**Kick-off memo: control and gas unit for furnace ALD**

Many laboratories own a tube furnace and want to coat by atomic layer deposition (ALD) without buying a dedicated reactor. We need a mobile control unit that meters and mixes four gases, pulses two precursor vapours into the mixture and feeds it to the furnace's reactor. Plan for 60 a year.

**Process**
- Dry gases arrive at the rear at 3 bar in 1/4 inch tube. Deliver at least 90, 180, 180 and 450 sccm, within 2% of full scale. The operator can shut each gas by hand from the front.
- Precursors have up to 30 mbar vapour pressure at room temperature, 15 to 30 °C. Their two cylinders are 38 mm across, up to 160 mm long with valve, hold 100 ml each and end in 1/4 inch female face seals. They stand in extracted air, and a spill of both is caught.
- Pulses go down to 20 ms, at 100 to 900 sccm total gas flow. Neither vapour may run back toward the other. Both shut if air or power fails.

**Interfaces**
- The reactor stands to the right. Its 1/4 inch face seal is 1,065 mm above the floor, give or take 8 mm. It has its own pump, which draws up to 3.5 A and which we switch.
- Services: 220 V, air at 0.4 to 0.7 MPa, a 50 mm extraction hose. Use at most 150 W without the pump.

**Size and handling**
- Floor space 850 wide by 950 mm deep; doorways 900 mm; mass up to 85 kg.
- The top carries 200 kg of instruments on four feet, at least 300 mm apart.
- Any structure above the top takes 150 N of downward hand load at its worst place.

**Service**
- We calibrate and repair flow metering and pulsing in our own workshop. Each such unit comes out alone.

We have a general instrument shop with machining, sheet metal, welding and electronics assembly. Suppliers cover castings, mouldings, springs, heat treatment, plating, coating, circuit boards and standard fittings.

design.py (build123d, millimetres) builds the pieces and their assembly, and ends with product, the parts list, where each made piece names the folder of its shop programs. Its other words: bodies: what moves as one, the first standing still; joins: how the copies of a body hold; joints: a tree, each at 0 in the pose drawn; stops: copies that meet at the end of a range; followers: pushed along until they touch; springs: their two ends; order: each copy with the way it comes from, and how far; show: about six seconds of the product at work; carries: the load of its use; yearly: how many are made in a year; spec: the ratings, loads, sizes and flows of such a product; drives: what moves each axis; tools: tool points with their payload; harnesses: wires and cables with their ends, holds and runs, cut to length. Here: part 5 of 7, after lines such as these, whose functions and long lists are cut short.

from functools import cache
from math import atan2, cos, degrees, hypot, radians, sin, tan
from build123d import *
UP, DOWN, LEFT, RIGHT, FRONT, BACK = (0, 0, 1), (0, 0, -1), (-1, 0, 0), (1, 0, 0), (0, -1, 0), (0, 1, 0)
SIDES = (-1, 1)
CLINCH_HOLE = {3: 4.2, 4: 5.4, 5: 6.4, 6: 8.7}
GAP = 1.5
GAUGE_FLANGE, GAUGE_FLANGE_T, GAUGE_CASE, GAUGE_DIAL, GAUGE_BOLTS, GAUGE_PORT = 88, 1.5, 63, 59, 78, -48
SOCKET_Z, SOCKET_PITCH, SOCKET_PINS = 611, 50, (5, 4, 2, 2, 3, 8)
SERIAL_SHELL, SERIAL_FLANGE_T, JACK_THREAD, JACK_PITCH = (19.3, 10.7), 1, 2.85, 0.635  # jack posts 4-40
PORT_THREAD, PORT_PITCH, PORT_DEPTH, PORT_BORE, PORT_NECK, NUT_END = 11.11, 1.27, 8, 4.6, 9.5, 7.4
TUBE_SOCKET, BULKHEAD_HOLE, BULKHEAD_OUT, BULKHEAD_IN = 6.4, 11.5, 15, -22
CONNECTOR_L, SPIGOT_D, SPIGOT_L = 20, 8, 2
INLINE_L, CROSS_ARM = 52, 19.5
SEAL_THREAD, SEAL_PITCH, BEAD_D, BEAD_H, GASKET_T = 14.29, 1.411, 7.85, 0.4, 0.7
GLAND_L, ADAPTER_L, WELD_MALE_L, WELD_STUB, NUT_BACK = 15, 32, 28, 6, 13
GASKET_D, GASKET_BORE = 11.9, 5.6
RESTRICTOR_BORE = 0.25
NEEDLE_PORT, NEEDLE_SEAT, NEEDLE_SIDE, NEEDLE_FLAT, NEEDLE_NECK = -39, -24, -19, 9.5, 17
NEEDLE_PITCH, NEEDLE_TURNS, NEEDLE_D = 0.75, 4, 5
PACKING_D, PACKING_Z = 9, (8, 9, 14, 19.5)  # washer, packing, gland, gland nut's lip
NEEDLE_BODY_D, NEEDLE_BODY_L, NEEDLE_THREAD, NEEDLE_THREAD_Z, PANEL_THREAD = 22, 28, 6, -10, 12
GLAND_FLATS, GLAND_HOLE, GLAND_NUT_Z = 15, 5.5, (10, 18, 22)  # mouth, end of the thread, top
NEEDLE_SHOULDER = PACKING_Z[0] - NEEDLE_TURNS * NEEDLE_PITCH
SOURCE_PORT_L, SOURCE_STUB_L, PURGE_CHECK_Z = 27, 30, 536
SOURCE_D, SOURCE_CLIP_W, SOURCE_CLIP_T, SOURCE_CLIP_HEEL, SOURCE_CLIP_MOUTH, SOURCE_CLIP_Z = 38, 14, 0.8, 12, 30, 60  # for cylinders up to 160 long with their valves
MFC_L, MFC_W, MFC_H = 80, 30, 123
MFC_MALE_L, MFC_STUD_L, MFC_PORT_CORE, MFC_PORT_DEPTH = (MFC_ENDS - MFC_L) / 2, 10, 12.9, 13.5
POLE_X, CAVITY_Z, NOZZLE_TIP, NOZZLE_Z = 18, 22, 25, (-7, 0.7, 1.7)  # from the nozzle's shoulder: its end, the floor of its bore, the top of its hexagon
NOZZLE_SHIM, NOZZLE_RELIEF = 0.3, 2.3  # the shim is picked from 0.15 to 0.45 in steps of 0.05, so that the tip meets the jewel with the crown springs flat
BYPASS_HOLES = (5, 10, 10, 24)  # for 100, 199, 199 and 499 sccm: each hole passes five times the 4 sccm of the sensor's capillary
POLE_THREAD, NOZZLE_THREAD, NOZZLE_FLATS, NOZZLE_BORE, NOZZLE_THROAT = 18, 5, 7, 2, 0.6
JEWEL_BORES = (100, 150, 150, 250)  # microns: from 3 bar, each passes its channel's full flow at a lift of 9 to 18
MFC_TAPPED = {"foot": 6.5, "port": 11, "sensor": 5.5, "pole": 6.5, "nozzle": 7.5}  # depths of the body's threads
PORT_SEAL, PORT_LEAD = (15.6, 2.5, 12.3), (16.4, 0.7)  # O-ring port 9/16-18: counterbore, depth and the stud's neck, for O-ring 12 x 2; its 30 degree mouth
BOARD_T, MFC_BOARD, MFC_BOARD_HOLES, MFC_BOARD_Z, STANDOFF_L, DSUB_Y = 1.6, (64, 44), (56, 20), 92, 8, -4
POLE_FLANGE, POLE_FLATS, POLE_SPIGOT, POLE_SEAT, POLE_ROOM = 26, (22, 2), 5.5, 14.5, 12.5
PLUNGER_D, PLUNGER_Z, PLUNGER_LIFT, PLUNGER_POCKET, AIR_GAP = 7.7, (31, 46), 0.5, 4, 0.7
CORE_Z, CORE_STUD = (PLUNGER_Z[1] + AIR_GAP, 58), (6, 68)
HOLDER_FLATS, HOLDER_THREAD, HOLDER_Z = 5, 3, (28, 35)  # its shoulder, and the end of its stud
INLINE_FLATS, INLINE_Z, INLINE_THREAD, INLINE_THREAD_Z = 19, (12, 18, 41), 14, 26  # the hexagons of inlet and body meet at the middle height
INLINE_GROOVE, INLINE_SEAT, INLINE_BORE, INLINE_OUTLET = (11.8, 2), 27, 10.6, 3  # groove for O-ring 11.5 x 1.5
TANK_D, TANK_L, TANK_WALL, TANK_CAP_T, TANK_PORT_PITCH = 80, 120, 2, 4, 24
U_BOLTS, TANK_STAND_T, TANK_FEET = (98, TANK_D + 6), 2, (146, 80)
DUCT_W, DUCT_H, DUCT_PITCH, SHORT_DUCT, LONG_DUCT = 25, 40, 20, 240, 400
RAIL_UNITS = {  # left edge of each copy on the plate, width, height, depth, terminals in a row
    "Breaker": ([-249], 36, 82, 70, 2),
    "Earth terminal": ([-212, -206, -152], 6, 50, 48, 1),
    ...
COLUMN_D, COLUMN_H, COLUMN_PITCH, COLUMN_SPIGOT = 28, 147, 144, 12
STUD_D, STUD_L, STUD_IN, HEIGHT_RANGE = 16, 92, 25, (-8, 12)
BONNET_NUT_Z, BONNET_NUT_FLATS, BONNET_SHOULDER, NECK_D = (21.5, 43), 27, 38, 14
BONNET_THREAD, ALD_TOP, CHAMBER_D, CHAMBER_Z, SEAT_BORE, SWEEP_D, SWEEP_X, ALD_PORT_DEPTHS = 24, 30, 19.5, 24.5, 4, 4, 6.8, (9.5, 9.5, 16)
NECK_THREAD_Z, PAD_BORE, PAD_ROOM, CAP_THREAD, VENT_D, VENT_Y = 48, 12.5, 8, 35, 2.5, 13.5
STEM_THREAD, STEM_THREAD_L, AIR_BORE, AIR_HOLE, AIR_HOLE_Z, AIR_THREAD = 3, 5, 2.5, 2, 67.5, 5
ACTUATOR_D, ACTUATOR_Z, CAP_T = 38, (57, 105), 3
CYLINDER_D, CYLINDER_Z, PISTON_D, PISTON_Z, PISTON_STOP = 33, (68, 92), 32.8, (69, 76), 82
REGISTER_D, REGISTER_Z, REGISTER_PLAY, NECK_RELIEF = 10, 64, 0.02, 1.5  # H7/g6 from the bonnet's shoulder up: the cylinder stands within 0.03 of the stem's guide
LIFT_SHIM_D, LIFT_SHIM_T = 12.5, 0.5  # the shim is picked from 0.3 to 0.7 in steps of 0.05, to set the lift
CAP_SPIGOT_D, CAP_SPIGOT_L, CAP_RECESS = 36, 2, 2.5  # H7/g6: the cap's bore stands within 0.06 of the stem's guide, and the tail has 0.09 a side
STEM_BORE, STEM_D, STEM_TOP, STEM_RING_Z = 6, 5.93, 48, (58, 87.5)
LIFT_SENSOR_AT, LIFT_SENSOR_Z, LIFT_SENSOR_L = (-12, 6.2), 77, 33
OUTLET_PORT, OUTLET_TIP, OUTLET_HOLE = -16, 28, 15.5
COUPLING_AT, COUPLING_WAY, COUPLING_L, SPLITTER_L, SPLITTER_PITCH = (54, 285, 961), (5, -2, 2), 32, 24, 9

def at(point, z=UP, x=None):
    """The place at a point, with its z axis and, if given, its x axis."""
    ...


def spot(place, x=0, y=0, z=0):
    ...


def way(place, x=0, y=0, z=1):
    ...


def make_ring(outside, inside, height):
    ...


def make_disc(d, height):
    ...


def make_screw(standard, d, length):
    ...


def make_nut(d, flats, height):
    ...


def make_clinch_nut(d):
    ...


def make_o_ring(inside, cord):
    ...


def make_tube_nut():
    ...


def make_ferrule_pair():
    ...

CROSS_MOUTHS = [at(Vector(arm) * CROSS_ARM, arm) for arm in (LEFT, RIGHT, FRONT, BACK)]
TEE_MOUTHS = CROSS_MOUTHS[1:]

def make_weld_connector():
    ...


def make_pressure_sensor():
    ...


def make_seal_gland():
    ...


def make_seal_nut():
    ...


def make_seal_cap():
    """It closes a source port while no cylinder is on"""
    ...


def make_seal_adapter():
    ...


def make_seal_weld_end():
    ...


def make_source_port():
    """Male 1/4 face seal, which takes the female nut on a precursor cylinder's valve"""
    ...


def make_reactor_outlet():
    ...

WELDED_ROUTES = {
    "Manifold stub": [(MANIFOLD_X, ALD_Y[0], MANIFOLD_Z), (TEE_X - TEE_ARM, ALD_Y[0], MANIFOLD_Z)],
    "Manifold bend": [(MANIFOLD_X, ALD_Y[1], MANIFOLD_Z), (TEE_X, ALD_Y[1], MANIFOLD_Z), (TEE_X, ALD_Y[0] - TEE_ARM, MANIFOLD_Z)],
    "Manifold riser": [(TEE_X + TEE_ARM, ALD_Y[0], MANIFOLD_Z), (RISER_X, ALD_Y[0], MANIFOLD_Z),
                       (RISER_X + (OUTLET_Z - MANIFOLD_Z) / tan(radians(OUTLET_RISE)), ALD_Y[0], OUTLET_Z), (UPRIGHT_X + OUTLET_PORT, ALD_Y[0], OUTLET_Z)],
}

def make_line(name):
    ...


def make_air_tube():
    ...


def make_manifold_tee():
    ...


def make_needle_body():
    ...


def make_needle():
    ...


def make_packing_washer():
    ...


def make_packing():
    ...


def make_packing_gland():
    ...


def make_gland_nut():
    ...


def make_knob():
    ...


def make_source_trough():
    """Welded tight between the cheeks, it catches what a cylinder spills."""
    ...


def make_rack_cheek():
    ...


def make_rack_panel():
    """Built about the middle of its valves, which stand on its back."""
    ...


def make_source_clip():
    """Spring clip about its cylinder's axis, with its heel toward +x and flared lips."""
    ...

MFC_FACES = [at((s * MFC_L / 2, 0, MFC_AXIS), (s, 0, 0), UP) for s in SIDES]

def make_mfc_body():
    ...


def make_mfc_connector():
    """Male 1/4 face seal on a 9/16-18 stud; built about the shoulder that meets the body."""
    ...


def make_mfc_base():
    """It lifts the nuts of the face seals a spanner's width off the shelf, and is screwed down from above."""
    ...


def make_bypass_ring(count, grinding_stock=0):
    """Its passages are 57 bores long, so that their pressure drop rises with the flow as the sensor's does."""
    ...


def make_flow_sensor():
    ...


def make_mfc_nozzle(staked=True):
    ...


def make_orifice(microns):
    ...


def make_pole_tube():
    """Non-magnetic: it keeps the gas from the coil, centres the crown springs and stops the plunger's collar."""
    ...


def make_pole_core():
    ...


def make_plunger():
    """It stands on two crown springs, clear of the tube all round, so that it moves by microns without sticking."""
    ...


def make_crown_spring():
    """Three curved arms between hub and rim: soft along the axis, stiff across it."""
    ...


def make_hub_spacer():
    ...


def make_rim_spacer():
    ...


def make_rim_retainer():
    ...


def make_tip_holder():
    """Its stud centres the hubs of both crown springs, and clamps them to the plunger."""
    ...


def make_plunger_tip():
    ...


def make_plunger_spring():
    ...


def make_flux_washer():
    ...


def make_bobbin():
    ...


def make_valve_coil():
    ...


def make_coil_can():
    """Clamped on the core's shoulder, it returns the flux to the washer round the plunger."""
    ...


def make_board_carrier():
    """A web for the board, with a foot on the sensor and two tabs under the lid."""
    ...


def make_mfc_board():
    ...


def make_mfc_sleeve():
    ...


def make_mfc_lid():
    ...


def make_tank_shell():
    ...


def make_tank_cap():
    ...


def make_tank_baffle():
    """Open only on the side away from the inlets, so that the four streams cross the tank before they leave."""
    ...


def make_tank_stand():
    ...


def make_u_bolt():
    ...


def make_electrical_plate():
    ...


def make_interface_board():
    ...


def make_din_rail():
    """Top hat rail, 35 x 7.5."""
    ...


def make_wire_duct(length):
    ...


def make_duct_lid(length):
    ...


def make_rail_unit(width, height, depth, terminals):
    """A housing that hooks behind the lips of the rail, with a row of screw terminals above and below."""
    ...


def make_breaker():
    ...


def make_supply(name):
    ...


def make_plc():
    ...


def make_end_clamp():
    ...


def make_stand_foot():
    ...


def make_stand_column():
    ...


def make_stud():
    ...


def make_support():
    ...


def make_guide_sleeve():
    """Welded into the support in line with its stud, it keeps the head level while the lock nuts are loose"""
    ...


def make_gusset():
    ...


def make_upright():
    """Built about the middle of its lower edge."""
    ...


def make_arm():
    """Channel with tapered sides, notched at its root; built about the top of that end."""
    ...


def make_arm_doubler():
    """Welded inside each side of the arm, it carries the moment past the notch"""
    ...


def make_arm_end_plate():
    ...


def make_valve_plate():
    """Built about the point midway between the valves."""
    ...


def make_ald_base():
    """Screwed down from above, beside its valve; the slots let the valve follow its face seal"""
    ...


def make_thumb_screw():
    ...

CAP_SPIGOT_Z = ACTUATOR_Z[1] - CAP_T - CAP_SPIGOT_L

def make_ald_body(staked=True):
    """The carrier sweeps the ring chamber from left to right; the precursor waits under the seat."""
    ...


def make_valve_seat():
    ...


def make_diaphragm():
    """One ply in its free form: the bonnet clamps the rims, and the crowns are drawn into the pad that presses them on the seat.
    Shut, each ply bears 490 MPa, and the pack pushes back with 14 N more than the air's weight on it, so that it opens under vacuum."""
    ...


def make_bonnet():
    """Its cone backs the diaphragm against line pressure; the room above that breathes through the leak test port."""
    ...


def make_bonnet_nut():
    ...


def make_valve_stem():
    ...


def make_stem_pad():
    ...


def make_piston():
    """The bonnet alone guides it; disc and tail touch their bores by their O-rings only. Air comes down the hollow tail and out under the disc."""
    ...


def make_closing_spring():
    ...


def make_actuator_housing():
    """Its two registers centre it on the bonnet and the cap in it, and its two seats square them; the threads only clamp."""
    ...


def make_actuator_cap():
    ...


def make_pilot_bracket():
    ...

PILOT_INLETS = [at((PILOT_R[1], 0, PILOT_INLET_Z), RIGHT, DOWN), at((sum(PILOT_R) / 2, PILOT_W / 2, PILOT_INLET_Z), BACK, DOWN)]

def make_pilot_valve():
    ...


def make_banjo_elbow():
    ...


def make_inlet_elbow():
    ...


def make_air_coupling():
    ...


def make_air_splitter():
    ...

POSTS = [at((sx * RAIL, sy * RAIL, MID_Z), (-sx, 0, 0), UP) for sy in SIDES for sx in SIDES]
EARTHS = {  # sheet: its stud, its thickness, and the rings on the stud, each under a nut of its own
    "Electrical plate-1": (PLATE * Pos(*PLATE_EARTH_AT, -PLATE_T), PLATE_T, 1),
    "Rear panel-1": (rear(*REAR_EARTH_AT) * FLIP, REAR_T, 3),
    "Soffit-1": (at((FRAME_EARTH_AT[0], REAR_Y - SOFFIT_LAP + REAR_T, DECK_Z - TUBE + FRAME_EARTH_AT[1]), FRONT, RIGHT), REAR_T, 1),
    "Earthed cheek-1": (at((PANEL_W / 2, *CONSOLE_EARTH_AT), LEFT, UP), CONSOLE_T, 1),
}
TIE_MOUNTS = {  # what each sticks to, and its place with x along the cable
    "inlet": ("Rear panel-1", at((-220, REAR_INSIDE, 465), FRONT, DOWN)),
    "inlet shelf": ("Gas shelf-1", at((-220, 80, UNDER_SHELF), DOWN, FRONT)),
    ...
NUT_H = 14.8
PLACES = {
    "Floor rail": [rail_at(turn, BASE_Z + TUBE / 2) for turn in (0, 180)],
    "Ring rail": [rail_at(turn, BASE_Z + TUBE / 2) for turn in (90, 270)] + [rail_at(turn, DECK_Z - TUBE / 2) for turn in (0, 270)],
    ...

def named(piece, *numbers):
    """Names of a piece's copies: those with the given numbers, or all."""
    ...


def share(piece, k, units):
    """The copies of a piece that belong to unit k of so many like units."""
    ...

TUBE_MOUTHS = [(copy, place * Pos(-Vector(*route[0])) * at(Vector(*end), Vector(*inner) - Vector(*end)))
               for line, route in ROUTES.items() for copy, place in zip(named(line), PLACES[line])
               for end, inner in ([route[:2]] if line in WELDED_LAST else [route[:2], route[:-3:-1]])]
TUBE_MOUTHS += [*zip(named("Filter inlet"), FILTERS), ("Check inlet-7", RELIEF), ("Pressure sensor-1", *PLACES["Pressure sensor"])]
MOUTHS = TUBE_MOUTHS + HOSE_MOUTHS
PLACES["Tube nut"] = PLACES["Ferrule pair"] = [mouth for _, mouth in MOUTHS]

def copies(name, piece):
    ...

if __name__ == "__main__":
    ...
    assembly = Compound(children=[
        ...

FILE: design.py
        *copies("Pressure sensor", make_pressure_sensor()),  # Pressure sensor
        *copies("Inlet line", make_line("Inlet line")),  # Inlet line
        *copies("Meter line", make_line("Meter line")),  # Meter line
        *copies("Outer feed line", make_line("Outer feed line")),  # Outer feed line
        *copies("Inner feed line", make_line("Inner feed line")),  # Inner feed line
        *copies("Tank stub", make_line("Tank stub")),  # Tank stub
        *copies("Vent line", make_line("Vent line")),  # Vent line
        *copies("Gauge line", make_line("Gauge line")),  # Gauge line
        *copies("Mixture line", make_line("Mixture line")),  # Mixture line
        *copies("Return line", make_line("Return line")),  # Return line
        *copies("Carrier stub", make_line("Carrier stub")),  # Carrier stub
        *copies("Carrier bend", make_line("Carrier bend")),  # Carrier bend
        *copies("Purge header", make_line("Purge header")),  # Purge header
        *copies("Purge bend", make_line("Purge bend")),  # Purge bend
        *copies("Purge link", make_line("Purge link")),  # Purge link
        *copies("Purge stub", make_line("Purge stub")),  # Purge stub
        *copies("Source stub", make_line("Source stub")),  # Source stub
        *copies("Source line A", make_line("Source line A")),  # Source line A
        *copies("Source line B", make_line("Source line B")),  # Source line B
        *copies("Source tee", make_manifold_tee()),  # Source tee
        *copies("Source trough", make_source_trough()),  # Source trough
        *copies("Rack cheek", make_rack_cheek()),  # Rack cheek

        *copies("Rack panel", make_rack_panel()),  # Rack panel
        *copies("Rack screw", make_screw("ISO7380", 5, 8)),  # Rack screw
        *copies("Source clip", make_source_clip()),  # Source clip
        *copies("Source clip screw", make_screw("ISO7380", 4, 8)),  # Source clip screw
        *copies("Source clip nut", make_nut(4, 7, 3.2)),  # Source clip nut
        *copies("Tube nut", make_tube_nut()),  # Tube nut
        *copies("Ferrule pair", make_ferrule_pair()),  # Ferrule pair
        *copies("Needle body", make_needle_body()),  # Needle body
        *copies("Side connector", make_weld_connector()),  # Side connector
        *copies("Source port", make_source_port()),  # Source port
        *copies("Source gasket", make_ring(GASKET_D, GASKET_BORE, GASKET_T)),  # Source gasket
        *copies("Source cap", make_seal_cap()),  # Source cap
        *copies("Needle", make_needle()),  # Needle
        *copies("Packing washer", make_packing_washer()),  # Packing washer
        *copies("Packing", make_packing()),  # Packing
        *copies("Packing gland", make_packing_gland()),  # Packing gland
        *copies("Gland nut", make_gland_nut()),  # Gland nut
        *copies("Panel nut", make_nut(12, 18, 6)),  # Panel nut
        *copies("Knob", make_knob()),  # Knob
        *copies("Knob screw", make_screw("ISO4026", 3, 10)),  # Knob screw
        *copies("MFC body", make_mfc_body()),  # MFC body
        *copies("Bypass ring 5 hole", make_bypass_ring(5)),  # Bypass ring 5 hole
        *copies("Bypass ring 10 hole", make_bypass_ring(10)),  # Bypass ring 10 hole
        *copies("Bypass ring 24 hole", make_bypass_ring(24)),  # Bypass ring 24 hole
        *copies("Sensor seal", make_o_ring(3, 1)),  # Sensor seal
        *copies("Flow sensor", make_flow_sensor()),  # Flow sensor
        *copies("Sensor screw", make_screw("ISO4762", 3, 20)),  # Sensor screw
        *copies("MFC nozzle", make_mfc_nozzle()),  # MFC nozzle
        *copies("Connector seal", make_o_ring(12, 2)),  # Connector seal
        *copies("MFC connector", make_mfc_connector()),  # MFC connector
        *copies("Nozzle shim", make_ring(8, NOZZLE_THREAD + 0.1, NOZZLE_SHIM)),  # Nozzle shim
        *copies("Nozzle seal", make_o_ring(3.8, 1)),  # Nozzle seal
        *copies("Orifice 100", make_orifice(100)),  # Orifice 100
        *copies("Orifice 150", make_orifice(150)),  # Orifice 150
        *copies("Orifice 250", make_orifice(250)),  # Orifice 250
        *copies("Plunger", make_plunger()),  # Plunger
        *copies("Crown spring", make_crown_spring()),  # Crown spring
        *copies("Hub spacer", make_hub_spacer()),  # Hub spacer
        *copies("Rim spacer", make_rim_spacer()),  # Rim spacer
        *copies("Rim retainer", make_rim_retainer()),  # Rim retainer
        *copies("Tip holder", make_tip_holder()),  # Tip holder
        *copies("Plunger tip", make_plunger_tip()),  # Plunger tip
        *copies("Plunger spring", make_plunger_spring()),  # Plunger spring
        *copies("Pole seal", make_o_ring(20, 1.5)),  # Pole seal
        *copies("Pole tube", make_pole_tube()),  # Pole tube
        *copies("Pole core", make_pole_core()),  # Pole core
        *copies("Flux washer", make_flux_washer()),  # Flux washer
        *copies("Bobbin", make_bobbin()),  # Bobbin
        *copies("Valve coil", make_valve_coil()),  # Valve coil
        *copies("Coil can", make_coil_can()),  # Coil can
        *copies("Coil washer", make_ring(12, 6.4, 1.6)),  # Coil washer
        *copies("Coil nut", make_nut(6, 10, 5.2)),  # Coil nut
        *copies("Board carrier", make_board_carrier()),  # Board carrier
        *copies("Lid clinch nut", make_clinch_nut(3)),  # Lid clinch nut
        *copies("MFC standoff", make_ring(CLINCH_HOLE[3], 3, STANDOFF_L)),  # MFC standoff
        *copies("MFC board", make_mfc_board()),  # MFC board
        *copies("MFC board screw", make_screw("ISO7380", 3, 6)),  # MFC board screw
        *copies("MFC sleeve", make_mfc_sleeve()),  # MFC sleeve
        *copies("MFC lid", make_mfc_lid()),  # MFC lid
        *copies("Lid screw", make_screw("ISO10642", 3, 10)),  # Lid screw
        *copies("MFC base", make_mfc_base()),  # MFC base
        *copies("MFC foot screw", make_screw("ISO10642", 4, 12)),  # MFC foot screw
        *copies("MFC base screw", make_screw("ISO7380", 4, 12)),  # MFC base screw
        *copies("MFC gland", make_seal_gland()),  # MFC gland
        *copies("MFC nut", make_seal_nut()),  # MFC nut
        *copies("MFC gasket", make_ring(GASKET_D, GASKET_BORE, GASKET_T)),  # MFC gasket
        *copies("Tank shell", make_tank_shell()),  # Tank shell
        *copies("Tank baffle", make_tank_baffle()),  # Tank baffle
        *copies("Tank cap", make_tank_cap()),  # Tank cap
        *copies("Tank connector", make_weld_connector()),  # Tank connector
        *copies("Tank stand", make_tank_stand()),  # Tank stand
        *copies("U bolt", make_u_bolt()),  # U bolt
        *copies("U bolt nut", make_nut(6, 10, 5.2)),  # U bolt nut
        *copies("Tank stand screw", make_screw("ISO7380", 5, 8)),  # Tank stand screw
        *copies("Electrical plate", make_electrical_plate()),  # Electrical plate
        *copies("Plate screw", make_screw("ISO7380", 5, 8)),  # Plate screw
        *copies("Rail clinch nut", make_clinch_nut(4)),  # Rail clinch nut
        *copies("DIN rail", make_din_rail()),  # DIN rail
        *copies("Short duct", make_wire_duct(SHORT_DUCT)),  # Short duct
        *copies("Short duct lid", make_duct_lid(SHORT_DUCT)),  # Short duct lid
        *copies("Long duct", make_wire_duct(LONG_DUCT)),  # Long duct
        *copies("Long duct lid", make_duct_lid(LONG_DUCT)),  # Long duct lid
        *copies("Rail screw", make_screw("ISO7380", 4, 8)),  # Rail screw
        *copies("Breaker", make_breaker()),  # Breaker
        *copies("Pump relay", make_rail_unit(*RAIL_UNITS["Pump relay"][1:])),  # Pump relay
        *copies("Control supply", make_supply("Control supply")),  # Control supply
        *copies("Analogue supply", make_supply("Analogue supply")),  # Analogue supply
        *copies("PLC", make_plc()),  # PLC
        *copies("Analogue input module", make_rail_unit(*RAIL_UNITS["Analogue input module"][1:])),  # Analogue input module
        *copies("Analogue output module", make_rail_unit(*RAIL_UNITS["Analogue output module"][1:])),  # Analogue output module
        *copies("Terminal", make_rail_unit(*RAIL_UNITS["Terminal"][1:])),  # Terminal
        *copies("Earth terminal", make_rail_unit(*RAIL_UNITS["Earth terminal"][1:])),  # Earth terminal
        *copies("Live terminal", make_rail_unit(*RAIL_UNITS["Live terminal"][1:])),  # Live terminal
        *copies("Neutral terminal", make_rail_unit(*RAIL_UNITS["Neutral terminal"][1:])),  # Neutral terminal
        *copies("End clamp", make_end_clamp()),  # End clamp
        *copies("Interface standoff", make_ring(CLINCH_HOLE[3], 3, STANDOFF_L)),  # Interface standoff
        *copies("Interface board", make_interface_board()),  # Interface board
        *copies("Interface screw", make_screw("ISO7380", 3, 6)),  # Interface screw
        *copies("Air tube", make_air_tube()),  # Air tube
        *copies("Air coupling", make_air_coupling()),  # Air coupling
        *copies("Air splitter", make_air_splitter()),  # Air splitter
        *copies("Stand foot", make_stand_foot()),  # Stand foot
        *copies("Stand column", make_stand_column()),  # Stand column
        *copies("Foot screw", make_screw("ISO7380", 6, 12)),  # Foot screw
        *copies("Furnace screw", make_screw("ISO7380", 6, 8)),  # Furnace screw
        *copies("Height stud", make_stud()),  # Height stud
        *copies("Height nut", make_nut(16, 24, NUT_H)),  # Height nut
        *copies("Support", make_support()),  # Support
        *copies("Guide sleeve", make_guide_sleeve()),  # Guide sleeve
        *copies("Gusset", make_gusset()),  # Gusset
        *copies("Upright", make_upright()),  # Upright
        *copies("Upright screw", make_screw("ISO7380", 6, 16)),  # Upright screw
        *copies("Support clinch nut", make_clinch_nut(6)),  # Support clinch nut
        *copies("Arm", make_arm()),  # Arm
        *copies("Arm doubler", make_arm_doubler()),  # Arm doubler
        *copies("Arm end plate", make_arm_end_plate()),  # Arm end plate
        *copies("Arm screw", make_screw("ISO7380", 6, 10)),  # Arm screw
        *copies("Arm clinch nut", make_clinch_nut(5)),  # Arm clinch nut
        *copies("Valve plate", make_valve_plate()),  # Valve plate
        *copies("Valve plate screw", make_screw("ISO7380", 5, 10)),  # Valve plate screw
        *copies("Thumb screw", make_thumb_screw()),  # Thumb screw
        *copies("ALD body", make_ald_body()),  # ALD body
        *copies("ALD base", make_ald_base()),  # ALD base
        *copies("ALD foot screw", make_screw("ISO10642", 4, 12)),  # ALD foot screw
        *copies("ALD base screw", make_screw("ISO7380", 5, 16)),  # ALD base screw
        *copies("Seal gland", make_seal_gland()),  # Seal gland
        *copies("Seal nut", make_seal_nut()),  # Seal nut
        *copies("Seal gasket", make_ring(GASKET_D, GASKET_BORE, GASKET_T)),  # Seal gasket
        *copies("Restrictor gasket", make_ring(GASKET_D, RESTRICTOR_BORE, GASKET_T)),  # Restrictor gasket
        *copies("Seal adapter", make_seal_adapter()),  # Seal adapter
        *copies("Seal weld end", make_seal_weld_end()),  # Seal weld end
        *copies("Manifold stub", make_line("Manifold stub")),  # Manifold stub
        *copies("Manifold bend", make_line("Manifold bend")),  # Manifold bend
        *copies("Manifold riser", make_line("Manifold riser")),  # Manifold riser
        *copies("Manifold tee", make_manifold_tee()),  # Manifold tee
        *copies("Reactor outlet", make_reactor_outlet()),  # Reactor outlet
        *copies("Outlet nut", make_nut(SEAL_THREAD, 19.05, 5)),  # Outlet nut
        *copies("Valve seat", make_valve_seat()),  # Valve seat
        *copies("Diaphragm", make_diaphragm()),  # Diaphragm
        *copies("Bonnet", make_bonnet()),  # Bonnet
        *copies("Bonnet nut", make_bonnet_nut()),  # Bonnet nut
        *copies("Valve stem", make_valve_stem()),  # Valve stem
        *copies("Stem pad", make_stem_pad()),  # Stem pad
        *copies("Actuator lock nut", make_nut(NECK_D, 21, 7)),  # Actuator lock nut
        *copies("Lift shim", make_ring(LIFT_SHIM_D, REGISTER_D + 0.2, LIFT_SHIM_T)),  # Lift shim
        *copies("Actuator housing", make_actuator_housing()),  # Actuator housing
        *copies("Piston", make_piston()),  # Piston
        *copies("Piston seal", make_o_ring(29, 2)),  # Piston seal
        *copies("Stem seal", make_o_ring(4.2, 1)),  # Stem seal
        *copies("Closing spring", make_closing_spring()),  # Closing spring
        *copies("Actuator cap", make_actuator_cap()),  # Actuator cap
        *copies("Lift sensor", make_disc(3, LIFT_SENSOR_L)),  # Lift sensor
        *copies("Sensor lock nut", make_nut(3, 5.5, 1.5)),  # Sensor lock nut
        *copies("Pilot bracket", make_pilot_bracket()),  # Pilot bracket
        *copies("Cap screw", make_screw("ISO7380", 3, 8)),  # Cap screw
        *copies("Banjo elbow", make_banjo_elbow()),  # Banjo elbow
        *copies("Pilot valve", make_pilot_valve()),  # Pilot valve
        *copies("Pilot screw", make_screw("ISO7380", 3, 22)),  # Pilot screw
        *copies("Inlet elbow", make_inlet_elbow()),  # Inlet elbow
        *copies("Pilot plug", make_screw("ISO4026", 5, 5)),  # Pilot plug
    ])


# ---------------------------------------------------------------- pieces

S235, DC01, DX51D = "mild steel S235", "steel DC01", "galvanised steel DX51D"
SS304, SS316, SS316L, SS430 = (f"stainless steel {grade}" for grade in ("304", "316", "316L", "430"))
SS301, FREE_CUTTING, ACETAL, FKM = "stainless spring steel 301", "free-cutting steel 11SMnPb30", "acetal (POM)", "rubber FKM"
AL6061, AL6063, AL5052 = "aluminium 6061-T6", "aluminium 6063-T6", "aluminium 5052-H32"
BLUE, BEIGE, ANODISED, BLACK = "#4585c2 paint", "#a39878 paint", "#1440a8 anodised aluminium", "black plastic"
ZINC, STEEL, POLISHED = "zinc steel", "stainless steel", "polished stainless steel"
CASTOR = "swivel castor, 68 mm solid polyamide wheel, 250 kg"
TOUCH_SCREEN = "7 inch touch screen 24 V 7 W"
PANEL_GAUGE = "Bourdon panel gauge 63 mm, -0.1 to 0.15 MPa"
MAINS_SWITCH = "two-pole lit rocker switch 250 V 16 A"
CAPPED_SOCKET = "three-pole flange socket with spring cap 250 V 10 A"


def male(d, pitch, z0, z1, place=Pos()):
    return {"male": True, "d": d, "pitch": pitch, "from": spot(place, z=z0), "to": spot(place, z=z1)}


def female(*sizes):
    return male(*sizes) | {"male": False}


def port(mouth):
    return male(PORT_THREAD, PORT_PITCH, 0, -PORT_DEPTH, mouth)


def made(material, finish, *threads):
    return {"material": material, "finish": finish} | ({"threads": threads} if threads else {})


def bought(name, material, finish, grams, *threads):
    return {"bought": name, "grams": grams} | made(material, finish, *threads)


def serrated(bore_d, grams):
    """Its teeth cut through the paint, and so earth a cover, tray or deck to the frame. Drawn pressed flat"""
    return bought(f"serrated lock washer DIN 6798 A {bore_d}", "spring steel", ZINC, grams)


SEAL_MALE = male(SEAL_THREAD, SEAL_PITCH, -4.8, -15.7)
SEAL_GLAND = bought("face seal 1/4 short butt weld gland", SS316L, POLISHED, 5.5)
SEAL_NUT = bought("face seal 1/4 female nut", SS316, STEEL, 27, female(SEAL_THREAD, SEAL_PITCH, 2, 12.7))
SEAL_GASKET = bought("face seal 1/4 gasket", SS316L, STEEL, 0.5)
WELD_TEE = bought("miniature butt weld tee, 1/4 inch tube, electropolished", SS316L, POLISHED, 5)
INLINE_MALE = male(INLINE_THREAD, 1, INLINE_Z[1] + INLINE_GROOVE[1], INLINE_THREAD_Z)
PIECES = {
    "Floor rail": made(S235, BLUE),
    "Ring rail": made(S235, BLUE),
    "Hose rail": made(S235, BLUE),
    "Stand rail": made(S235, BLUE),
    "Corner post": made(S235, BLUE),
    "Shelf rail": made(S235, BLUE),
    "Side rail": made(S235, BLUE),
    "Deck bearer": made(S235, BLUE),
    "Deck beam": made(S235, BLUE),
    "Cover strip": made(S235, BLUE),
    "Castor pad": made(S235, BLUE),
    "Soffit": made(DC01, BLUE),
    "Post rivet nut": bought("rivet nut M6, flush head", S235, ZINC, 3, female(6, 1, 0, -12)),
    "Tray rivet nut": bought("rivet nut M5, flush head", S235, ZINC, 2, female(5, 0.8, 0, -12)),
    "Stand rivet nut": bought("rivet nut M6, flush head", S235, ZINC, 3, female(6, 1, 0, -12)),
    "Clip rivet nut": bought("rivet nut M5, flush head", S235, ZINC, 2, female(5, 0.8, 0, -12)),
    "Hose clip": bought("rubber-lined P-clip for 1/4 inch hose, M5", SS304, STEEL, 5),
    "Hose clip screw": {"bought": "ISO7380 M5x12"},
    "Castor plate": bought(CASTOR, S235, ZINC, 210),
    "Braked fork": bought(CASTOR, S235, ZINC, 270),
    "Castor fork": bought(CASTOR, S235, ZINC, 240),
    "Castor hub": bought(CASTOR, "PA6", "grey plastic", 50),
    "Castor tyre": bought(CASTOR, "PA6", "grey plastic", 70),
    "Brake pedal": bought(CASTOR, S235, ZINC, 55),
    "Castor bolt": {"bought": "ISO4017 M6x10"},
    "Floor": made(DC01, BEIGE),
    "Gas shelf": made(DC01, BEIGE),
    "Tray screw": {"bought": "ISO7380 M5x12"},
    "Tray washer": serrated(5.3, 0.3),
    "Tray clinch nut": {"bought": "CLINCH M5"},
    "Shelf clinch nut": {"bought": "CLINCH M4"},
    "Mains grommet": bought("sealing grommet for a 20 mm hole, cable 5 to 7", "rubber EPDM", "black rubber", 3),
    "Rocker grommet": bought("sealing grommet for a 20 mm hole, cable 7 to 10", "rubber EPDM", "black rubber", 3),
    "Screen grommet": bought("split sealing grommet for a 50 mm hole, two cables", "rubber EPDM", "black rubber", 16),
    "MFC grommet": bought("split sealing grommet for a 50 mm hole, four cables", "rubber EPDM", "black rubber", 16),
    "Rear grommet": bought("split sealing grommet for a 50 mm hole, seven cables", "rubber EPDM", "black rubber", 16),
    "Tie mount": bought("self-adhesive cable tie mount 20 x 20", "PA6", "white plastic", 1),
    "Tie bracket": made(DX51D, ZINC),
    "Bracket screw": {"bought": "ISO7380 M4x10"},
    "Bracket nut": {"bought": "ISO4032 M4"},
    "Deck": made(S235, BEIGE),
    "Deck stud": {"bought": "STUD M5x15"},
    "Deck washer": serrated(5.3, 0.3),
    "Deck nut": {"bought": "ISO4032 M5"},
    "Deck clinch nut": {"bought": "CLINCH M6"},
    "Cover": made(DC01, BEIGE),
    "Vent cover": made(DC01, BEIGE),
    "Cover screw": {"bought": "ISO7380 M4x6"},
    "Cover washer": serrated(4.3, 0.15),
    "Console skin": made(DC01, BLUE),
    "Console cheek": made(DC01, BLUE),
    "Earthed cheek": made(DC01, BLUE),
    "Valve rail": made(DC01, BLUE),
    "Post screw": {"bought": "ISO7380 M6x12"},
    "Post shim": bought(f"slotted shim for M6, {GAP} thick", SS304, STEEL, 2),
    "Knob bezel": bought("snap-in trim ring for a 28 mm hole", "ABS", "chrome", 1),
    "Screen case": bought(TOUCH_SCREEN, "PC-ABS V0", "#3a4248 plastic", 600),
    "Screen fascia": bought(TOUCH_SCREEN, "PET", "#8d9094 plastic", 20),
    "Screen glass": bought(TOUCH_SCREEN, "glass", "#9db8cf plastic", 70),
    "Screen clamp": bought("panel clamp with screw, for the touch screen", S235, ZINC, 8),
    "Gauge case": bought(PANEL_GAUGE, SS316, "chrome", 190, port(at((0, 0, GAUGE_PORT), DOWN))),
    "Gauge dial": bought(PANEL_GAUGE, AL5052, "white paint", 8),
    "Gauge pointer": bought(PANEL_GAUGE, AL5052, "black paint", 0.3),
    "Gauge gasket": bought(PANEL_GAUGE, "rubber EPDM", "black rubber", 0.3),
    "Gauge window": bought(PANEL_GAUGE, "glass", "clear", 14),
    "Gauge screw": {"bought": "ISO7380 M4x8"},
    "Gauge nut": {"bought": "ISO4032 M4"},
    "Rocker housing": bought(MAINS_SWITCH, "PA6 V0", BLACK, 12),
    "Rocker": bought(MAINS_SWITCH, "PC V0", "#c81e28 plastic", 3),
    "Rocker boot": bought("insulating boot for a two-pole rocker", "rubber EPDM", "black rubber", 6),
    "Rear panel": made(DC01, BEIGE),
    **{f"Socket {n} pin": bought(f"round panel socket M16, {n} pins", "zinc", "nickel", 10, male(16, 1, 0, -7)) for n in SOCKET_PINS},
    **{f"Insert {n} pin": bought(f"round panel socket M16, {n} pins", "bakelite", BLACK, 1) for n in SOCKET_PINS},
    "Socket nut": bought("panel nut M16x1", "brass C360", "nickel", 2, female(16, 1, 0, 3)),
    "Pump socket": bought(CAPPED_SOCKET, "zinc", "chrome", 35),
    "Pump socket cap": bought(CAPPED_SOCKET, "zinc", "chrome", 10),
    "Pump boot": bought("insulating boot for a 20 mm round shell", "rubber EPDM", "black rubber", 3),
    "Mains inlet": bought("IEC C14 inlet 250 V 10 A with fuse T6.3A", "PA6 V0", BLACK, 18),
    "Inlet boot": bought("insulating boot for a fused appliance inlet", "rubber EPDM", "black rubber", 7),
    "Serial socket": bought("D-sub 9 panel socket, RS485", S235, "nickel", 7),
    "Jack post": bought("female screw lock 4-40", "brass C360", "nickel", 1, male(JACK_THREAD, JACK_PITCH, 0, -8)),
    "Jack post nut": bought("small hexagon nut 4-40", "brass C360", "nickel", 0.2, female(JACK_THREAD, JACK_PITCH, 0, 1.6)),
    "Flange screw": {"bought": "ISO7380 M3x8"},
    "Flange washer": serrated(3.2, 0.1),
    "Flange nut": {"bought": "ISO4032 M3"},
    "Air regulator": bought("air regulator 0.05 to 0.85 MPa, push-in 10", "aluminium A380", "light grey paint", 170),
    "Regulator screw": {"bought": "ISO4762 M4x35"},
    "Regulator nut": {"bought": "ISO4032 M4"},
    "Exhaust spigot": bought("flanged spigot for 50 mm extraction hose", SS304, STEEL, 85),
    "Rear screw": {"bought": "ISO7380 M4x10"},
    "Rear nut": {"bought": "ISO4032 M4"},
    "Earth stud": {"bought": "STUD M4x15"},
    "Earth washer": serrated(4.3, 0.15),
    "Earth nut": {"bought": "ISO4032 M4"},
    "Bulkhead union": bought("bulkhead union, 1/4 inch tube", SS316, STEEL, 25, port(Pos(0, 0, BULKHEAD_OUT)), male(PORT_THREAD, PORT_PITCH, 0, BULKHEAD_IN)),
    "Bulkhead nut": bought("jam nut 7/16-20", SS316, STEEL, 4, female(PORT_THREAD, PORT_PITCH, 0, 4.5)),
    "Filter inlet": made(SS316L, STEEL, INLINE_MALE),
    "Filter disc": bought("porous sintered filter disc 7 um", "sintered stainless steel", STEEL, 1),
    "Check inlet": made(SS316L, STEEL, INLINE_MALE),
    "Poppet": made(SS316L, STEEL),
    "Poppet seal": made(FKM, "black rubber"),
    "Poppet spring": made(SS304, STEEL),
    "Relief spring": made(SS304, STEEL),
    "Inline seal": {"bought": "ORING 11.5x1.5", "material": FKM},
    "Inline body": made(SS316L, STEEL, port(Pos(0, 0, INLINE_L)), INLINE_MALE | {"male": False}),
    "Union cross": bought("union cross, 1/4 inch tube", SS316, STEEL, 40, *map(port, CROSS_MOUTHS)),
    "Union tee": bought("union tee, 1/4 inch tube", SS316, STEEL, 33, *map(port, TEE_MOUTHS)),
    "Pressure sensor": bought("absolute pressure sensor 24 V 0.5 W, 0 to 5 V, 1/4 inch tube", SS316, STEEL, 90),
    "Inlet line": made(SS316L, STEEL),
    "Meter line": made(SS316L, STEEL),
    "Outer feed line": made(SS316L, STEEL),
    "Inner feed line": made(SS316L, STEEL),
    "Tank stub": made(SS316L, STEEL),
    "Vent line": made(SS316L, STEEL),
    "Gauge line": made(SS316L, STEEL),
    "Mixture line": made(SS316L, STEEL),
    "Return line": made(SS316L, STEEL),
    "Carrier stub": made(SS316L, STEEL),
    "Carrier bend": made(SS316L, STEEL),
    "Purge header": made(SS316L, STEEL),
    "Purge bend": made(SS316L, STEEL),
    "Purge link": made(SS316L, STEEL),
    "Purge stub": made(SS316L, STEEL),
    "Source stub": made(SS316L, STEEL),
    "Source line A": made(SS316L, STEEL),
    "Source line B": made(SS316L, STEEL),
    "Source tee": WELD_TEE,
    "Source trough": made(SS304, STEEL),
    "Rack cheek": made(SS304, STEEL),
    "Rack panel": made(SS304, STEEL),
    "Rack screw": {"bought": "ISO7380 M5x8"},
    "Source clip": bought(f"spring tool clip for {SOURCE_D} mm", SS301, STEEL, 10),
    "Source clip screw": {"bought": "ISO7380 M4x8"},
    "Source clip nut": {"bought": "ISO4032 M4"},
    "Tube nut": bought("compression nut 7/16-20, 1/4 inch tube", SS316, STEEL, 9, female(PORT_THREAD, PORT_PITCH, NUT_END - 12.7, 2)),
    "Ferrule pair": bought("front and back ferrule, 1/4 inch tube", SS316, STEEL, 1.5),
    "Needle body": made(SS316L, STEEL, port(at((0, 0, NEEDLE_PORT), DOWN)), male(PANEL_THREAD, 1, 2, NEEDLE_NECK), female(NEEDLE_THREAD, NEEDLE_PITCH, NEEDLE_THREAD_Z, PACKING_Z[0])),
    "Side connector": bought("weld connector, 1/4 inch tube", SS316L, STEEL, 12, port(Pos(0, 0, CONNECTOR_L))),
    "Source port": bought("face seal 1/4 male socket weld connector", SS316L, STEEL, 25, male(SEAL_THREAD, SEAL_PITCH, -4.8, -15.7, Pos(0, 0, SOURCE_PORT_L))),
    "Source gasket": SEAL_GASKET,
    "Source cap": SEAL_NUT | {"bought": "face seal 1/4 blanking cap", "material": SS316L, "grams": 34},
    "Needle": made(SS316, STEEL, male(NEEDLE_THREAD, NEEDLE_PITCH, -8, NEEDLE_SHOULDER)),
    "Packing washer": made(SS316, STEEL),
    "Packing": made("PTFE", "white plastic"),
    "Packing gland": made(SS316, STEEL),
    "Gland nut": made(SS316, STEEL, female(PANEL_THREAD, 1, *GLAND_NUT_Z[:2])),
    "Panel nut": {"bought": "ISO4035 M12x1"},
    "Knob": made(AL6061, "#8c1018 anodised aluminium"),
    "Knob screw": {"bought": "ISO4026 M3x10"},
    "MFC body": made(SS316L, STEEL, female(POLE_THREAD, 1, MFC_W - MFC_TAPPED["pole"], MFC_W, Pos(POLE_X, 0)),
                     female(NOZZLE_THREAD, 0.8, CAVITY_Z - MFC_TAPPED["nozzle"], CAVITY_Z, Pos(POLE_X, 0)),
                     *[female(SEAL_THREAD, SEAL_PITCH, -PORT_SEAL[1], -MFC_TAPPED["port"], face) for face in MFC_FACES]),
    **{f"Bypass ring {count} hole": made(SS316L, STEEL) for count in BYPASS_HOLES},
    "Sensor seal": {"bought": "ORING 3x1", "material": FKM},
    "Flow sensor": bought("thermal flow sensor cell 0.1 W, wound capillary 0.4 x 50, 4 sccm", SS316L, STEEL, 35),
    "Sensor screw": {"bought": "ISO4762 M3x20"},
    "MFC nozzle": made(SS316L, STEEL, male(NOZZLE_THREAD, 0.8, -NOZZLE_RELIEF, NOZZLE_Z[0])) | {"set": True},
    "Connector seal": {"bought": "ORING 12x2", "material": FKM},
    "MFC connector": bought("face seal 1/4 male to 9/16-18 O-ring stud connector", SS316L, STEEL, 33, male(SEAL_THREAD, SEAL_PITCH, -4.8, -15.7, Pos(0, 0, MFC_MALE_L)),
                            male(SEAL_THREAD, SEAL_PITCH, -PORT_SEAL[1], -MFC_STUD_L)),
    "Nozzle shim": bought(f"shim washer 5 x 8 x {NOZZLE_SHIM}", SS316, STEEL, 0.07),
    "Nozzle seal": {"bought": "ORING 3.8x1", "material": FKM},
    **{f"Orifice {size}": bought(f"sapphire orifice jewel, bore {size} um", "sapphire", "clear", 0.004) for size in JEWEL_BORES},
    "Plunger": made(SS430, STEEL, female(HOLDER_THREAD, 0.5, PLUNGER_Z[0], HOLDER_Z[1] + 1)),
    "Crown spring": made(SS301, STEEL) | {"flexible": True},
    "Hub spacer": made(SS316L, STEEL),
    "Rim spacer": made(SS316L, STEEL),
    "Rim retainer": made(SS316L, STEEL),
    "Tip holder": made(SS316L, STEEL, male(HOLDER_THREAD, 0.5, PLUNGER_Z[0], HOLDER_Z[1])),
    "Plunger tip": made(FKM, "black rubber"),
    "Plunger spring": made(SS304, STEEL),
    "Pole seal": {"bought": "ORING 20x1.5", "material": FKM},
    "Pole tube": made(SS316L, STEEL, male(POLE_THREAD, 1, MFC_W - POLE_SPIGOT, MFC_W)),
    "Pole core": made(SS430, STEEL, male(CORE_STUD[0], 1, CORE_Z[1], CORE_STUD[1])),
    "Flux washer": made(FREE_CUTTING, "nickel"),
    "Bobbin": made(ACETAL, BLACK),
    "Valve coil": made("copper winding", "copper"),
    "Coil can": made(FREE_CUTTING, "nickel"),
    "Coil washer": {"bought": "ISO7089 M6"},
    "Coil nut": {"bought": "ISO4032 M6"},
    "Board carrier": made(DX51D, ZINC),
    "Lid clinch nut": {"bought": "CLINCH M3"},
    "MFC standoff": {"bought": f"STANDOFF M3x{STANDOFF_L}"},
    "MFC board": made("FR4", "green plastic"),
    "MFC board screw": {"bought": "ISO7380 M3x6"},
    "MFC sleeve": made(AL6063, "aluminium"),
    "MFC lid": made(AL6061, "aluminium"),
    "Lid screw": {"bought": "ISO10642 M3x10"},
    "MFC base": made(AL6061, "aluminium"),
    "MFC foot screw": {"bought": "ISO10642 M4x12"},
    "MFC base screw": {"bought": "ISO7380 M4x12"},
    "MFC gland": SEAL_GLAND,
    "MFC nut": SEAL_NUT,
    "MFC gasket": SEAL_GASKET,
    "Tank shell": made(SS316L, STEEL),
    "Tank baffle": made(SS316L, STEEL),
    "Tank cap": made(SS316L, STEEL),
    "Tank connector": bought("weld connector, 1/4 inch tube", SS316L, STEEL, 12, port(Pos(0, 0, CONNECTOR_L))),
    "Tank stand": made(DX51D, ZINC),
    "U bolt": bought("U-bolt M6 for 80 mm tube", SS304, STEEL, 52, *[male(6, 1, -25, -TANK_D / 2 - 11, Pos(0, s * U_BOLTS[1] / 2)) for s in SIDES]),
    "U bolt nut": {"bought": "ISO4032 M6"},
    "Tank stand screw": {"bought": "ISO7380 M5x8"},
    "Electrical plate": made(DX51D, ZINC),
    "Plate screw": {"bought": "ISO7380 M5x8"},
    "Rail clinch nut": {"bought": "CLINCH M4"},
    "DIN rail": bought("top hat rail 35 x 7.5", S235, ZINC, 135),
    "Short duct": bought("slotted wiring duct 25 x 40, 240 long", "PVC", "grey plastic", 26),
    "Short duct lid": bought("lid for wiring duct 25, 240 long", "PVC", "grey plastic", 11),
    "Long duct": bought("slotted wiring duct 25 x 40, 400 long", "PVC", "grey plastic", 43),
    "Long duct lid": bought("lid for wiring duct 25, 400 long", "PVC", "grey plastic", 18),
    "Rail screw": {"bought": "ISO7380 M4x8"},
    "Breaker": bought("two-pole circuit breaker 230 V 6 A", "PC-ABS V0", "white plastic", 200),
    "Pump relay": bought("installation relay 230 V 16 A, coil 24 V 1 W", "PC-ABS V0", "light grey plastic", 110),
    "Control supply": bought("rail power supply 230 V to 24 V 60 W", "PC-ABS V0", "grey plastic", 330),
    "Analogue supply": bought("rail power supply 230 V to +15 V and -15 V 30 W", "PC-ABS V0", "grey plastic", 300),
    "PLC": bought("PLC 24 V 6 W, transistor outputs, two serial ports", "PC-ABS V0", "dark grey plastic", 280),
    "Analogue input module": bought("PLC module 24 V 2 W, six inputs 0 to 5 V and thermocouple", "PC-ABS V0", "dark grey plastic", 150),
    "Analogue output module": bought("PLC module 24 V 2 W, four outputs 0 to 5 V", "PC-ABS V0", "dark grey plastic", 150),
    "Terminal": bought("rail terminal 2.5 mm2", "PA6 V0", "grey plastic", 9),
    "Earth terminal": bought("rail earth terminal 2.5 mm2, its foot bonded to the rail", "PA6 V0", "#9ab520 plastic", 14),
    "Live terminal": bought("three bridged rail terminals 2.5 mm2", "PA6 V0", "grey plastic", 30),
    "Neutral terminal": bought("two bridged rail terminals 2.5 mm2", "PA6 V0", "#2a64c8 plastic", 20),
    "End clamp": bought("snap-on end stop for top hat rail", "PA6 V0", "grey plastic", 6),
    "Interface standoff": {"bought": f"STANDOFF M3x{STANDOFF_L}"},
    "Interface board": made("FR4", "green plastic"),
    "Interface screw": {"bought": "ISO7380 M3x6"},
    "Air tube": bought("semi-rigid nylon air tube 10 x 1", "PA12", "#a4a4a0 plastic", 22),
    "Air coupling": bought("hose coupling, 10 mm to G 1/8", "brass C360", "brass", 30, female(9.73, 0.907, COUPLING_L - 7, COUPLING_L)),
    "Air splitter": bought("Y plug, G 1/8 to two push-in 4", "PBT-GF30", "#1c1c38 plastic", 8, male(9.73, 0.907, 0, -6)),
    "Stand foot": made(S235, BEIGE),
    "Stand column": made(S235, BEIGE, female(16, 2, COLUMN_H - STUD_IN, COLUMN_H)),
    "Foot screw": {"bought": "ISO7380 M6x12"},
    "Furnace screw": {"bought": "ISO7380 M6x8"},
    "Height stud": {"bought": f"ROD M16x{STUD_L}"},
    "Height nut": {"bought": "ISO4032 M16"},
    "Support": made(S235, BEIGE),
    "Guide sleeve": made(S235, BEIGE),
    "Gusset": made(S235, BEIGE),
    "Upright": made(S235, BEIGE),
    "Upright screw": {"bought": "ISO7380 M6x16"},
    "Support clinch nut": {"bought": "CLINCH M6"},
    "Arm": made(S235, BEIGE),
    "Arm doubler": made(S235, BEIGE),
    "Arm end plate": made(S235, BEIGE),
    "Arm screw": {"bought": "ISO7380 M6x10"},
    "Arm clinch nut": {"bought": "CLINCH M5"},
    "Valve plate": made(AL6061, "aluminium"),
    "Valve plate screw": {"bought": "ISO7380 M5x10"},
    "Thumb screw": bought("knurled thumb screw M5x8", S235, "blackened steel", 12, male(5, 0.8, 0, -8)),
    "ALD body": made(SS316L, POLISHED, male(BONNET_THREAD, 1, BONNET_NUT_Z[0], ALD_TOP)) | {"set": True},
    "ALD base": made(AL6061, "aluminium"),
    "ALD foot screw": {"bought": "ISO10642 M4x12"},
    "ALD base screw": {"bought": "ISO7380 M5x16"},
    "Seal gland": SEAL_GLAND,
    "Seal nut": SEAL_NUT,
    "Seal gasket": SEAL_GASKET,
    "Restrictor gasket": bought(f"face seal 1/4 gasket with a {RESTRICTOR_BORE} mm orifice", SS316L, STEEL, 0.6),
    "Seal adapter": bought("face seal 1/4 male to 1/4 inch tube connector", SS316, STEEL, 28, SEAL_MALE, port(at((0, 0, -ADAPTER_L), DOWN))),
    "Seal weld end": bought("face seal 1/4 male butt weld connector", SS316L, STEEL, 24, SEAL_MALE),
    "Manifold stub": made(SS316L, POLISHED),
    "Manifold bend": made(SS316L, POLISHED),
    "Manifold riser": made(SS316L, POLISHED),
    "Manifold tee": WELD_TEE,
    "Reactor outlet": bought("bulkhead connector, face seal 1/4 male to 1/4 inch butt weld", SS316L, POLISHED, 50, male(SEAL_THREAD, SEAL_PITCH, 0, OUTLET_TIP - 4.8)),
    "Outlet nut": bought("jam nut 9/16-18", SS316, STEEL, 6, female(SEAL_THREAD, SEAL_PITCH, 0, 5)),
    "Valve seat": made("PCTFE", "white plastic"),
    "Diaphragm": made("stainless steel 17-4PH", POLISHED) | {"flexible": True},
    "Bonnet": made(SS316, STEEL, male(NECK_D, 1, NECK_THREAD_Z, REGISTER_Z)),
    "Bonnet nut": made(SS316, POLISHED, female(BONNET_THREAD, 1, BONNET_NUT_Z[0], ALD_TOP)),
    "Valve stem": made(SS316, STEEL, male(STEM_THREAD, 0.5, STEM_TOP, STEM_TOP + STEM_THREAD_L)),
    "Stem pad": made("polyimide", "#8a5a1e plastic"),
    "Actuator lock nut": {"bought": "ISO4035 M14x1"},
    "Lift shim": bought(f"precision shim ring {REGISTER_D} x {LIFT_SHIM_D} x {LIFT_SHIM_T}", SS301, STEEL, 0.2),
    "Actuator housing": made(AL6061, ANODISED, female(NECK_D, 1, ACTUATOR_Z[0], REGISTER_Z + LIFT_SHIM_T - NECK_RELIEF),
                             female(CAP_THREAD, 1, CYLINDER_Z[1], ACTUATOR_Z[1] - CAP_T - CAP_RECESS)),
    "Piston": made(AL6061, "aluminium", female(STEM_THREAD, 0.5, STEM_TOP, STEM_TOP + STEM_THREAD_L + 1)),
    "Piston seal": {"bought": "ORING 29x2", "material": FKM},
    "Stem seal": {"bought": "ORING 4.2x1", "material": FKM},

    "Closing spring": made("spring steel", "steel"),
    "Actuator cap": made(AL6061, ANODISED, male(CAP_THREAD, 1, CYLINDER_Z[1], CAP_SPIGOT_Z), female(AIR_THREAD, 0.8, CYLINDER_Z[1] + 1, ACTUATOR_Z[1]),
                         female(3, 0.5, CYLINDER_Z[1], ACTUATOR_Z[1], Pos(*LIFT_SENSOR_AT))),
    "Lift sensor": bought("inductive sensor M3, 24 V 0.2 W", SS304, STEEL, 2, male(3, 0.5, 0, LIFT_SENSOR_L)),
    "Sensor lock nut": {"bought": "ISO4035 M3"},
    "Pilot bracket": made(SS304, STEEL),
    "Cap screw": {"bought": "ISO7380 M3x8"},
    "Banjo elbow": bought("banjo elbow M5 with sealing ring, push-in 4", "brass C360", "nickel", 12, male(5, 0.8, 0, -4)),
    "Pilot valve": bought("3/2 solenoid pilot valve 24 V 2.5 W", "PBT-GF30", BLACK, 45, *[female(5, 0.8, 0, -5, inlet) for inlet in PILOT_INLETS]),
    "Pilot screw": {"bought": "ISO7380 M3x22"},
    "Inlet elbow": bought("swivel elbow M5, push-in 4", "PBT-GF30", BLACK, 3, male(5, 0.8, 0, -4)),
    "Pilot plug": bought("blanking plug M5 with thread sealant", S235, "blackened steel", 0.5, male(5, 0.8, 0, -5)),
}
PIECES = {name: ({"finish": "black rubber" if "seal" in name else STEEL} if "bought" in piece else {"folder": name.lower().replace(" ", "_")}) | piece
          for name, piece in PIECES.items()}


# ---------------------------------------------------------------- joins

def joined(piece, host, how):
    """Each copy of a piece to its copy of the host."""
    units = len(PLACES[host])
    return [[copy, f"{host}-{k + 1}", how] for k in range(units) for copy in share(piece, k, units)]


def nearest_post(place):
    return min(zip(named("Corner post"), POSTS), key=lambda post: (post[1].position - place.position).length)[0]


# The rails that meet at each post: bottom pair, middle pair, top pair
CORNER_RAILS = [(f"Floor rail-{row}", f"Ring rail-{side}", f"Shelf rail-{row}", f"Side rail-{side}", across, top)
                for row, across in ((1, "Ring rail-3"), (2, "Hose rail-1")) for side, top in ((2, "Ring rail-4"), (1, "Stand rail-1"))]

BYPASS_RINGS = [ring for count in sorted(set(BYPASS_HOLES)) for ring in named(f"Bypass ring {count} hole")]
JEWELS = [jewel for size in sorted(set(JEWEL_BORES)) for jewel in named(f"Orifice {size}")]
SIDE_FITTINGS, SOURCE_LINES = named("Side connector") + named("Source port"), ["Source line A-1", "Source line B-1"]

JOINS = [
    # MIG welds of the frame, tacked and welded in its jig
    *[[rail, post, "weld"] for post, rails in zip(named("Corner post"), CORNER_RAILS) for rail in rails],
    *[[*rails[k:k + 2], "weld"] for rails in CORNER_RAILS for k in (0, 4)],
    *[[pad, rail, "weld"] for pad, rails in zip(named("Castor pad"), CORNER_RAILS) for rail in rails[:2]],
    *[[bearer, rail, "weld"] for bearer in named("Deck bearer") + named("Deck beam") for rail in ("Ring rail-4", "Stand rail-1")],
    *[[strip, nearest_post(place), "weld"] for strip, place in zip(named("Cover strip"), PLACES["Cover strip"])],
    ["Soffit-1", "Hose rail-1", "weld"],
    # TIG welds of source rack, console and stand
    *joined("Rack cheek", "Source trough", "weld"), *joined("Rack cheek", "Rack panel", "weld"),
    *[[cheek, other, "weld"] for cheek in ("Console cheek-1", "Earthed cheek-1") for other in ("Console skin-1", "Valve rail-1")],
    *joined("Stand column", "Stand foot", "weld"), *joined("Gusset", "Support", "weld"), *joined("Guide sleeve", "Support", "weld"), *joined("Arm end plate", "Arm", "weld"),
    *joined("Arm doubler", "Arm", "weld"), *joined("Arm doubler", "Arm end plate", "weld"),
    # Locking compound in threads that are shaken, hammered or turned against
    *joined("Castor bolt", "Castor pad", "glue"), *joined("Valve stem", "Piston", "glue"), *joined("Height stud", "Stand column", "glue"), *joined("Knob screw", "Knob", "glue"),
    *joined("Actuator housing", "Bonnet", "glue"),  # thread sealant, which keeps the air in
    # TIG welds under argon in the gas path
    *[[connector, body, "weld"] for connector, body in zip(SIDE_FITTINGS, named("Needle body"))], *joined("Pole core", "Pole tube", "weld"),
    *joined("Tank baffle", "Tank shell", "weld"), *joined("Tank cap", "Tank shell", "weld"),
    *[[connector, host, "weld"] for connector, host in zip(named("Tank connector"), named("Tank cap") + 4 * named("Tank shell"))],
    # Orbital butt welds
    *joined("Seal gland", "ALD body", "weld"), *[[f"{line}-1", "Manifold tee-1", "weld"] for line in WELDED_ROUTES],
    *[[gland, f"{tube}-{k + 1}", "weld"] for k in range(4) for gland, tube in zip(share("MFC gland", k, 4), ("Meter line", "Check inlet"))],
    ["Seal weld end-1", "Manifold stub-1", "weld"], ["Seal weld end-2", "Manifold bend-1", "weld"], ["Reactor outlet-1", "Manifold riser-1", "weld"],
    *joined("Source stub", "Source tee", "weld"), *joined("Purge link", "Source tee", "weld"), *[[line, tee, "weld"] for line, tee in zip(SOURCE_LINES, named("Source tee"))],
    *[[bend, check, "weld"] for bend, check in zip(named("Purge bend"), named("Check inlet", 5, 6))],
    # Rivet nuts and clinch parts
    *joined("Post rivet nut", "Corner post", "crimp"), *joined("Stand rivet nut", "Stand rail", "crimp"), *joined("Clip rivet nut", "Hose rail", "crimp"),
    *[[nut, rail, "crimp"] for k, rail in enumerate(named("Floor rail") + named("Shelf rail")) for nut in share("Tray rivet nut", k, 4)],
    *[[nut, host, "press"] for nut, host in zip(named("Tray clinch nut"), 3 * ["Floor-1"] + 8 * ["Gas shelf-1"])],
    *joined("Deck stud", "Deck", "press"), *joined("Deck clinch nut", "Deck", "press"), *joined("Arm clinch nut", "Arm", "press"), *joined("Shelf clinch nut", "Gas shelf", "press"),
    *joined("Support clinch nut", "Support", "press"), *joined("Rail clinch nut", "Electrical plate", "press"), *joined("Lid clinch nut", "Board carrier", "press"),
    *joined("MFC standoff", "Board carrier", "press"), *joined("Interface standoff", "Electrical plate", "press"),
    *[[stud, sheet, "press"] for stud, sheet in zip(named("Earth stud"), EARTHS)],
    # Ferrules swaged on their tubes
    *[[ferrules, tube, "crimp"] for ferrules, (tube, _) in zip(named("Ferrule pair"), TUBE_MOUTHS)],
    *[[ring, body, "press"] for ring, body in zip(BYPASS_RINGS, named("MFC body"))],
    *[[jewel, nozzle, how] for jewel, nozzle in zip(JEWELS, named("MFC nozzle")) for how in ("press", "stake")], *joined("Rim retainer", "Pole tube", "press"),
    *joined("Plunger tip", "Tip holder", "press"), *joined("Plunger tip", "Tip holder", "glue"),
    *joined("Poppet seal", "Poppet", "glue"), *joined("Valve coil", "Bobbin", "linked"),
    *joined("Valve seat", "ALD body", "press"), *joined("ALD body", "Valve seat", "stake"), *joined("Stem pad", "Valve stem", "press"),
    *joined("Air tube", "Air regulator", "press"), *joined("Air coupling", "Air tube", "crimp"),  # a push-in collet and a compression nut
    *joined("Knob bezel", "Console skin", "snap"), *joined("Rocker housing", "Console skin", "snap"),
    *joined("Screen clamp", "Screen case", "clamp"),
    *joined("Rocker boot", "Rocker housing", "press"), *joined("Pump boot", "Pump socket", "press"), *joined("Inlet boot", "Mains inlet", "press"),
    *[join for unit in (*RAIL_UNITS, "End clamp") for join in joined(unit, "DIN rail", "snap")],
    *joined("Short duct lid", "Short duct", "snap"), *joined("Long duct lid", "Long duct", "snap"),
    *[[mount, host, "glue"] for mount, (host, _) in zip(named("Tie mount"), TIE_MOUNTS.values())],
]


# ---------------------------------------------------------------- what moves

def joint(name, kind, on, place, reach=None, axis=UP, **words):
    """A joint that moves the body of its own name."""
    return {"name": name, "type": kind, "on": on, "moves": name, "at": spot(place), "axis": way(place, *axis), **words} | ({"range": reach} if reach else {})


def stop(name, value, *between):
    return {"joint": name, "at": value, "between": between}


def fittings_of(copy):
    return [k + 1 for k, (owner, _) in enumerate(MOUTHS) if owner == copy]
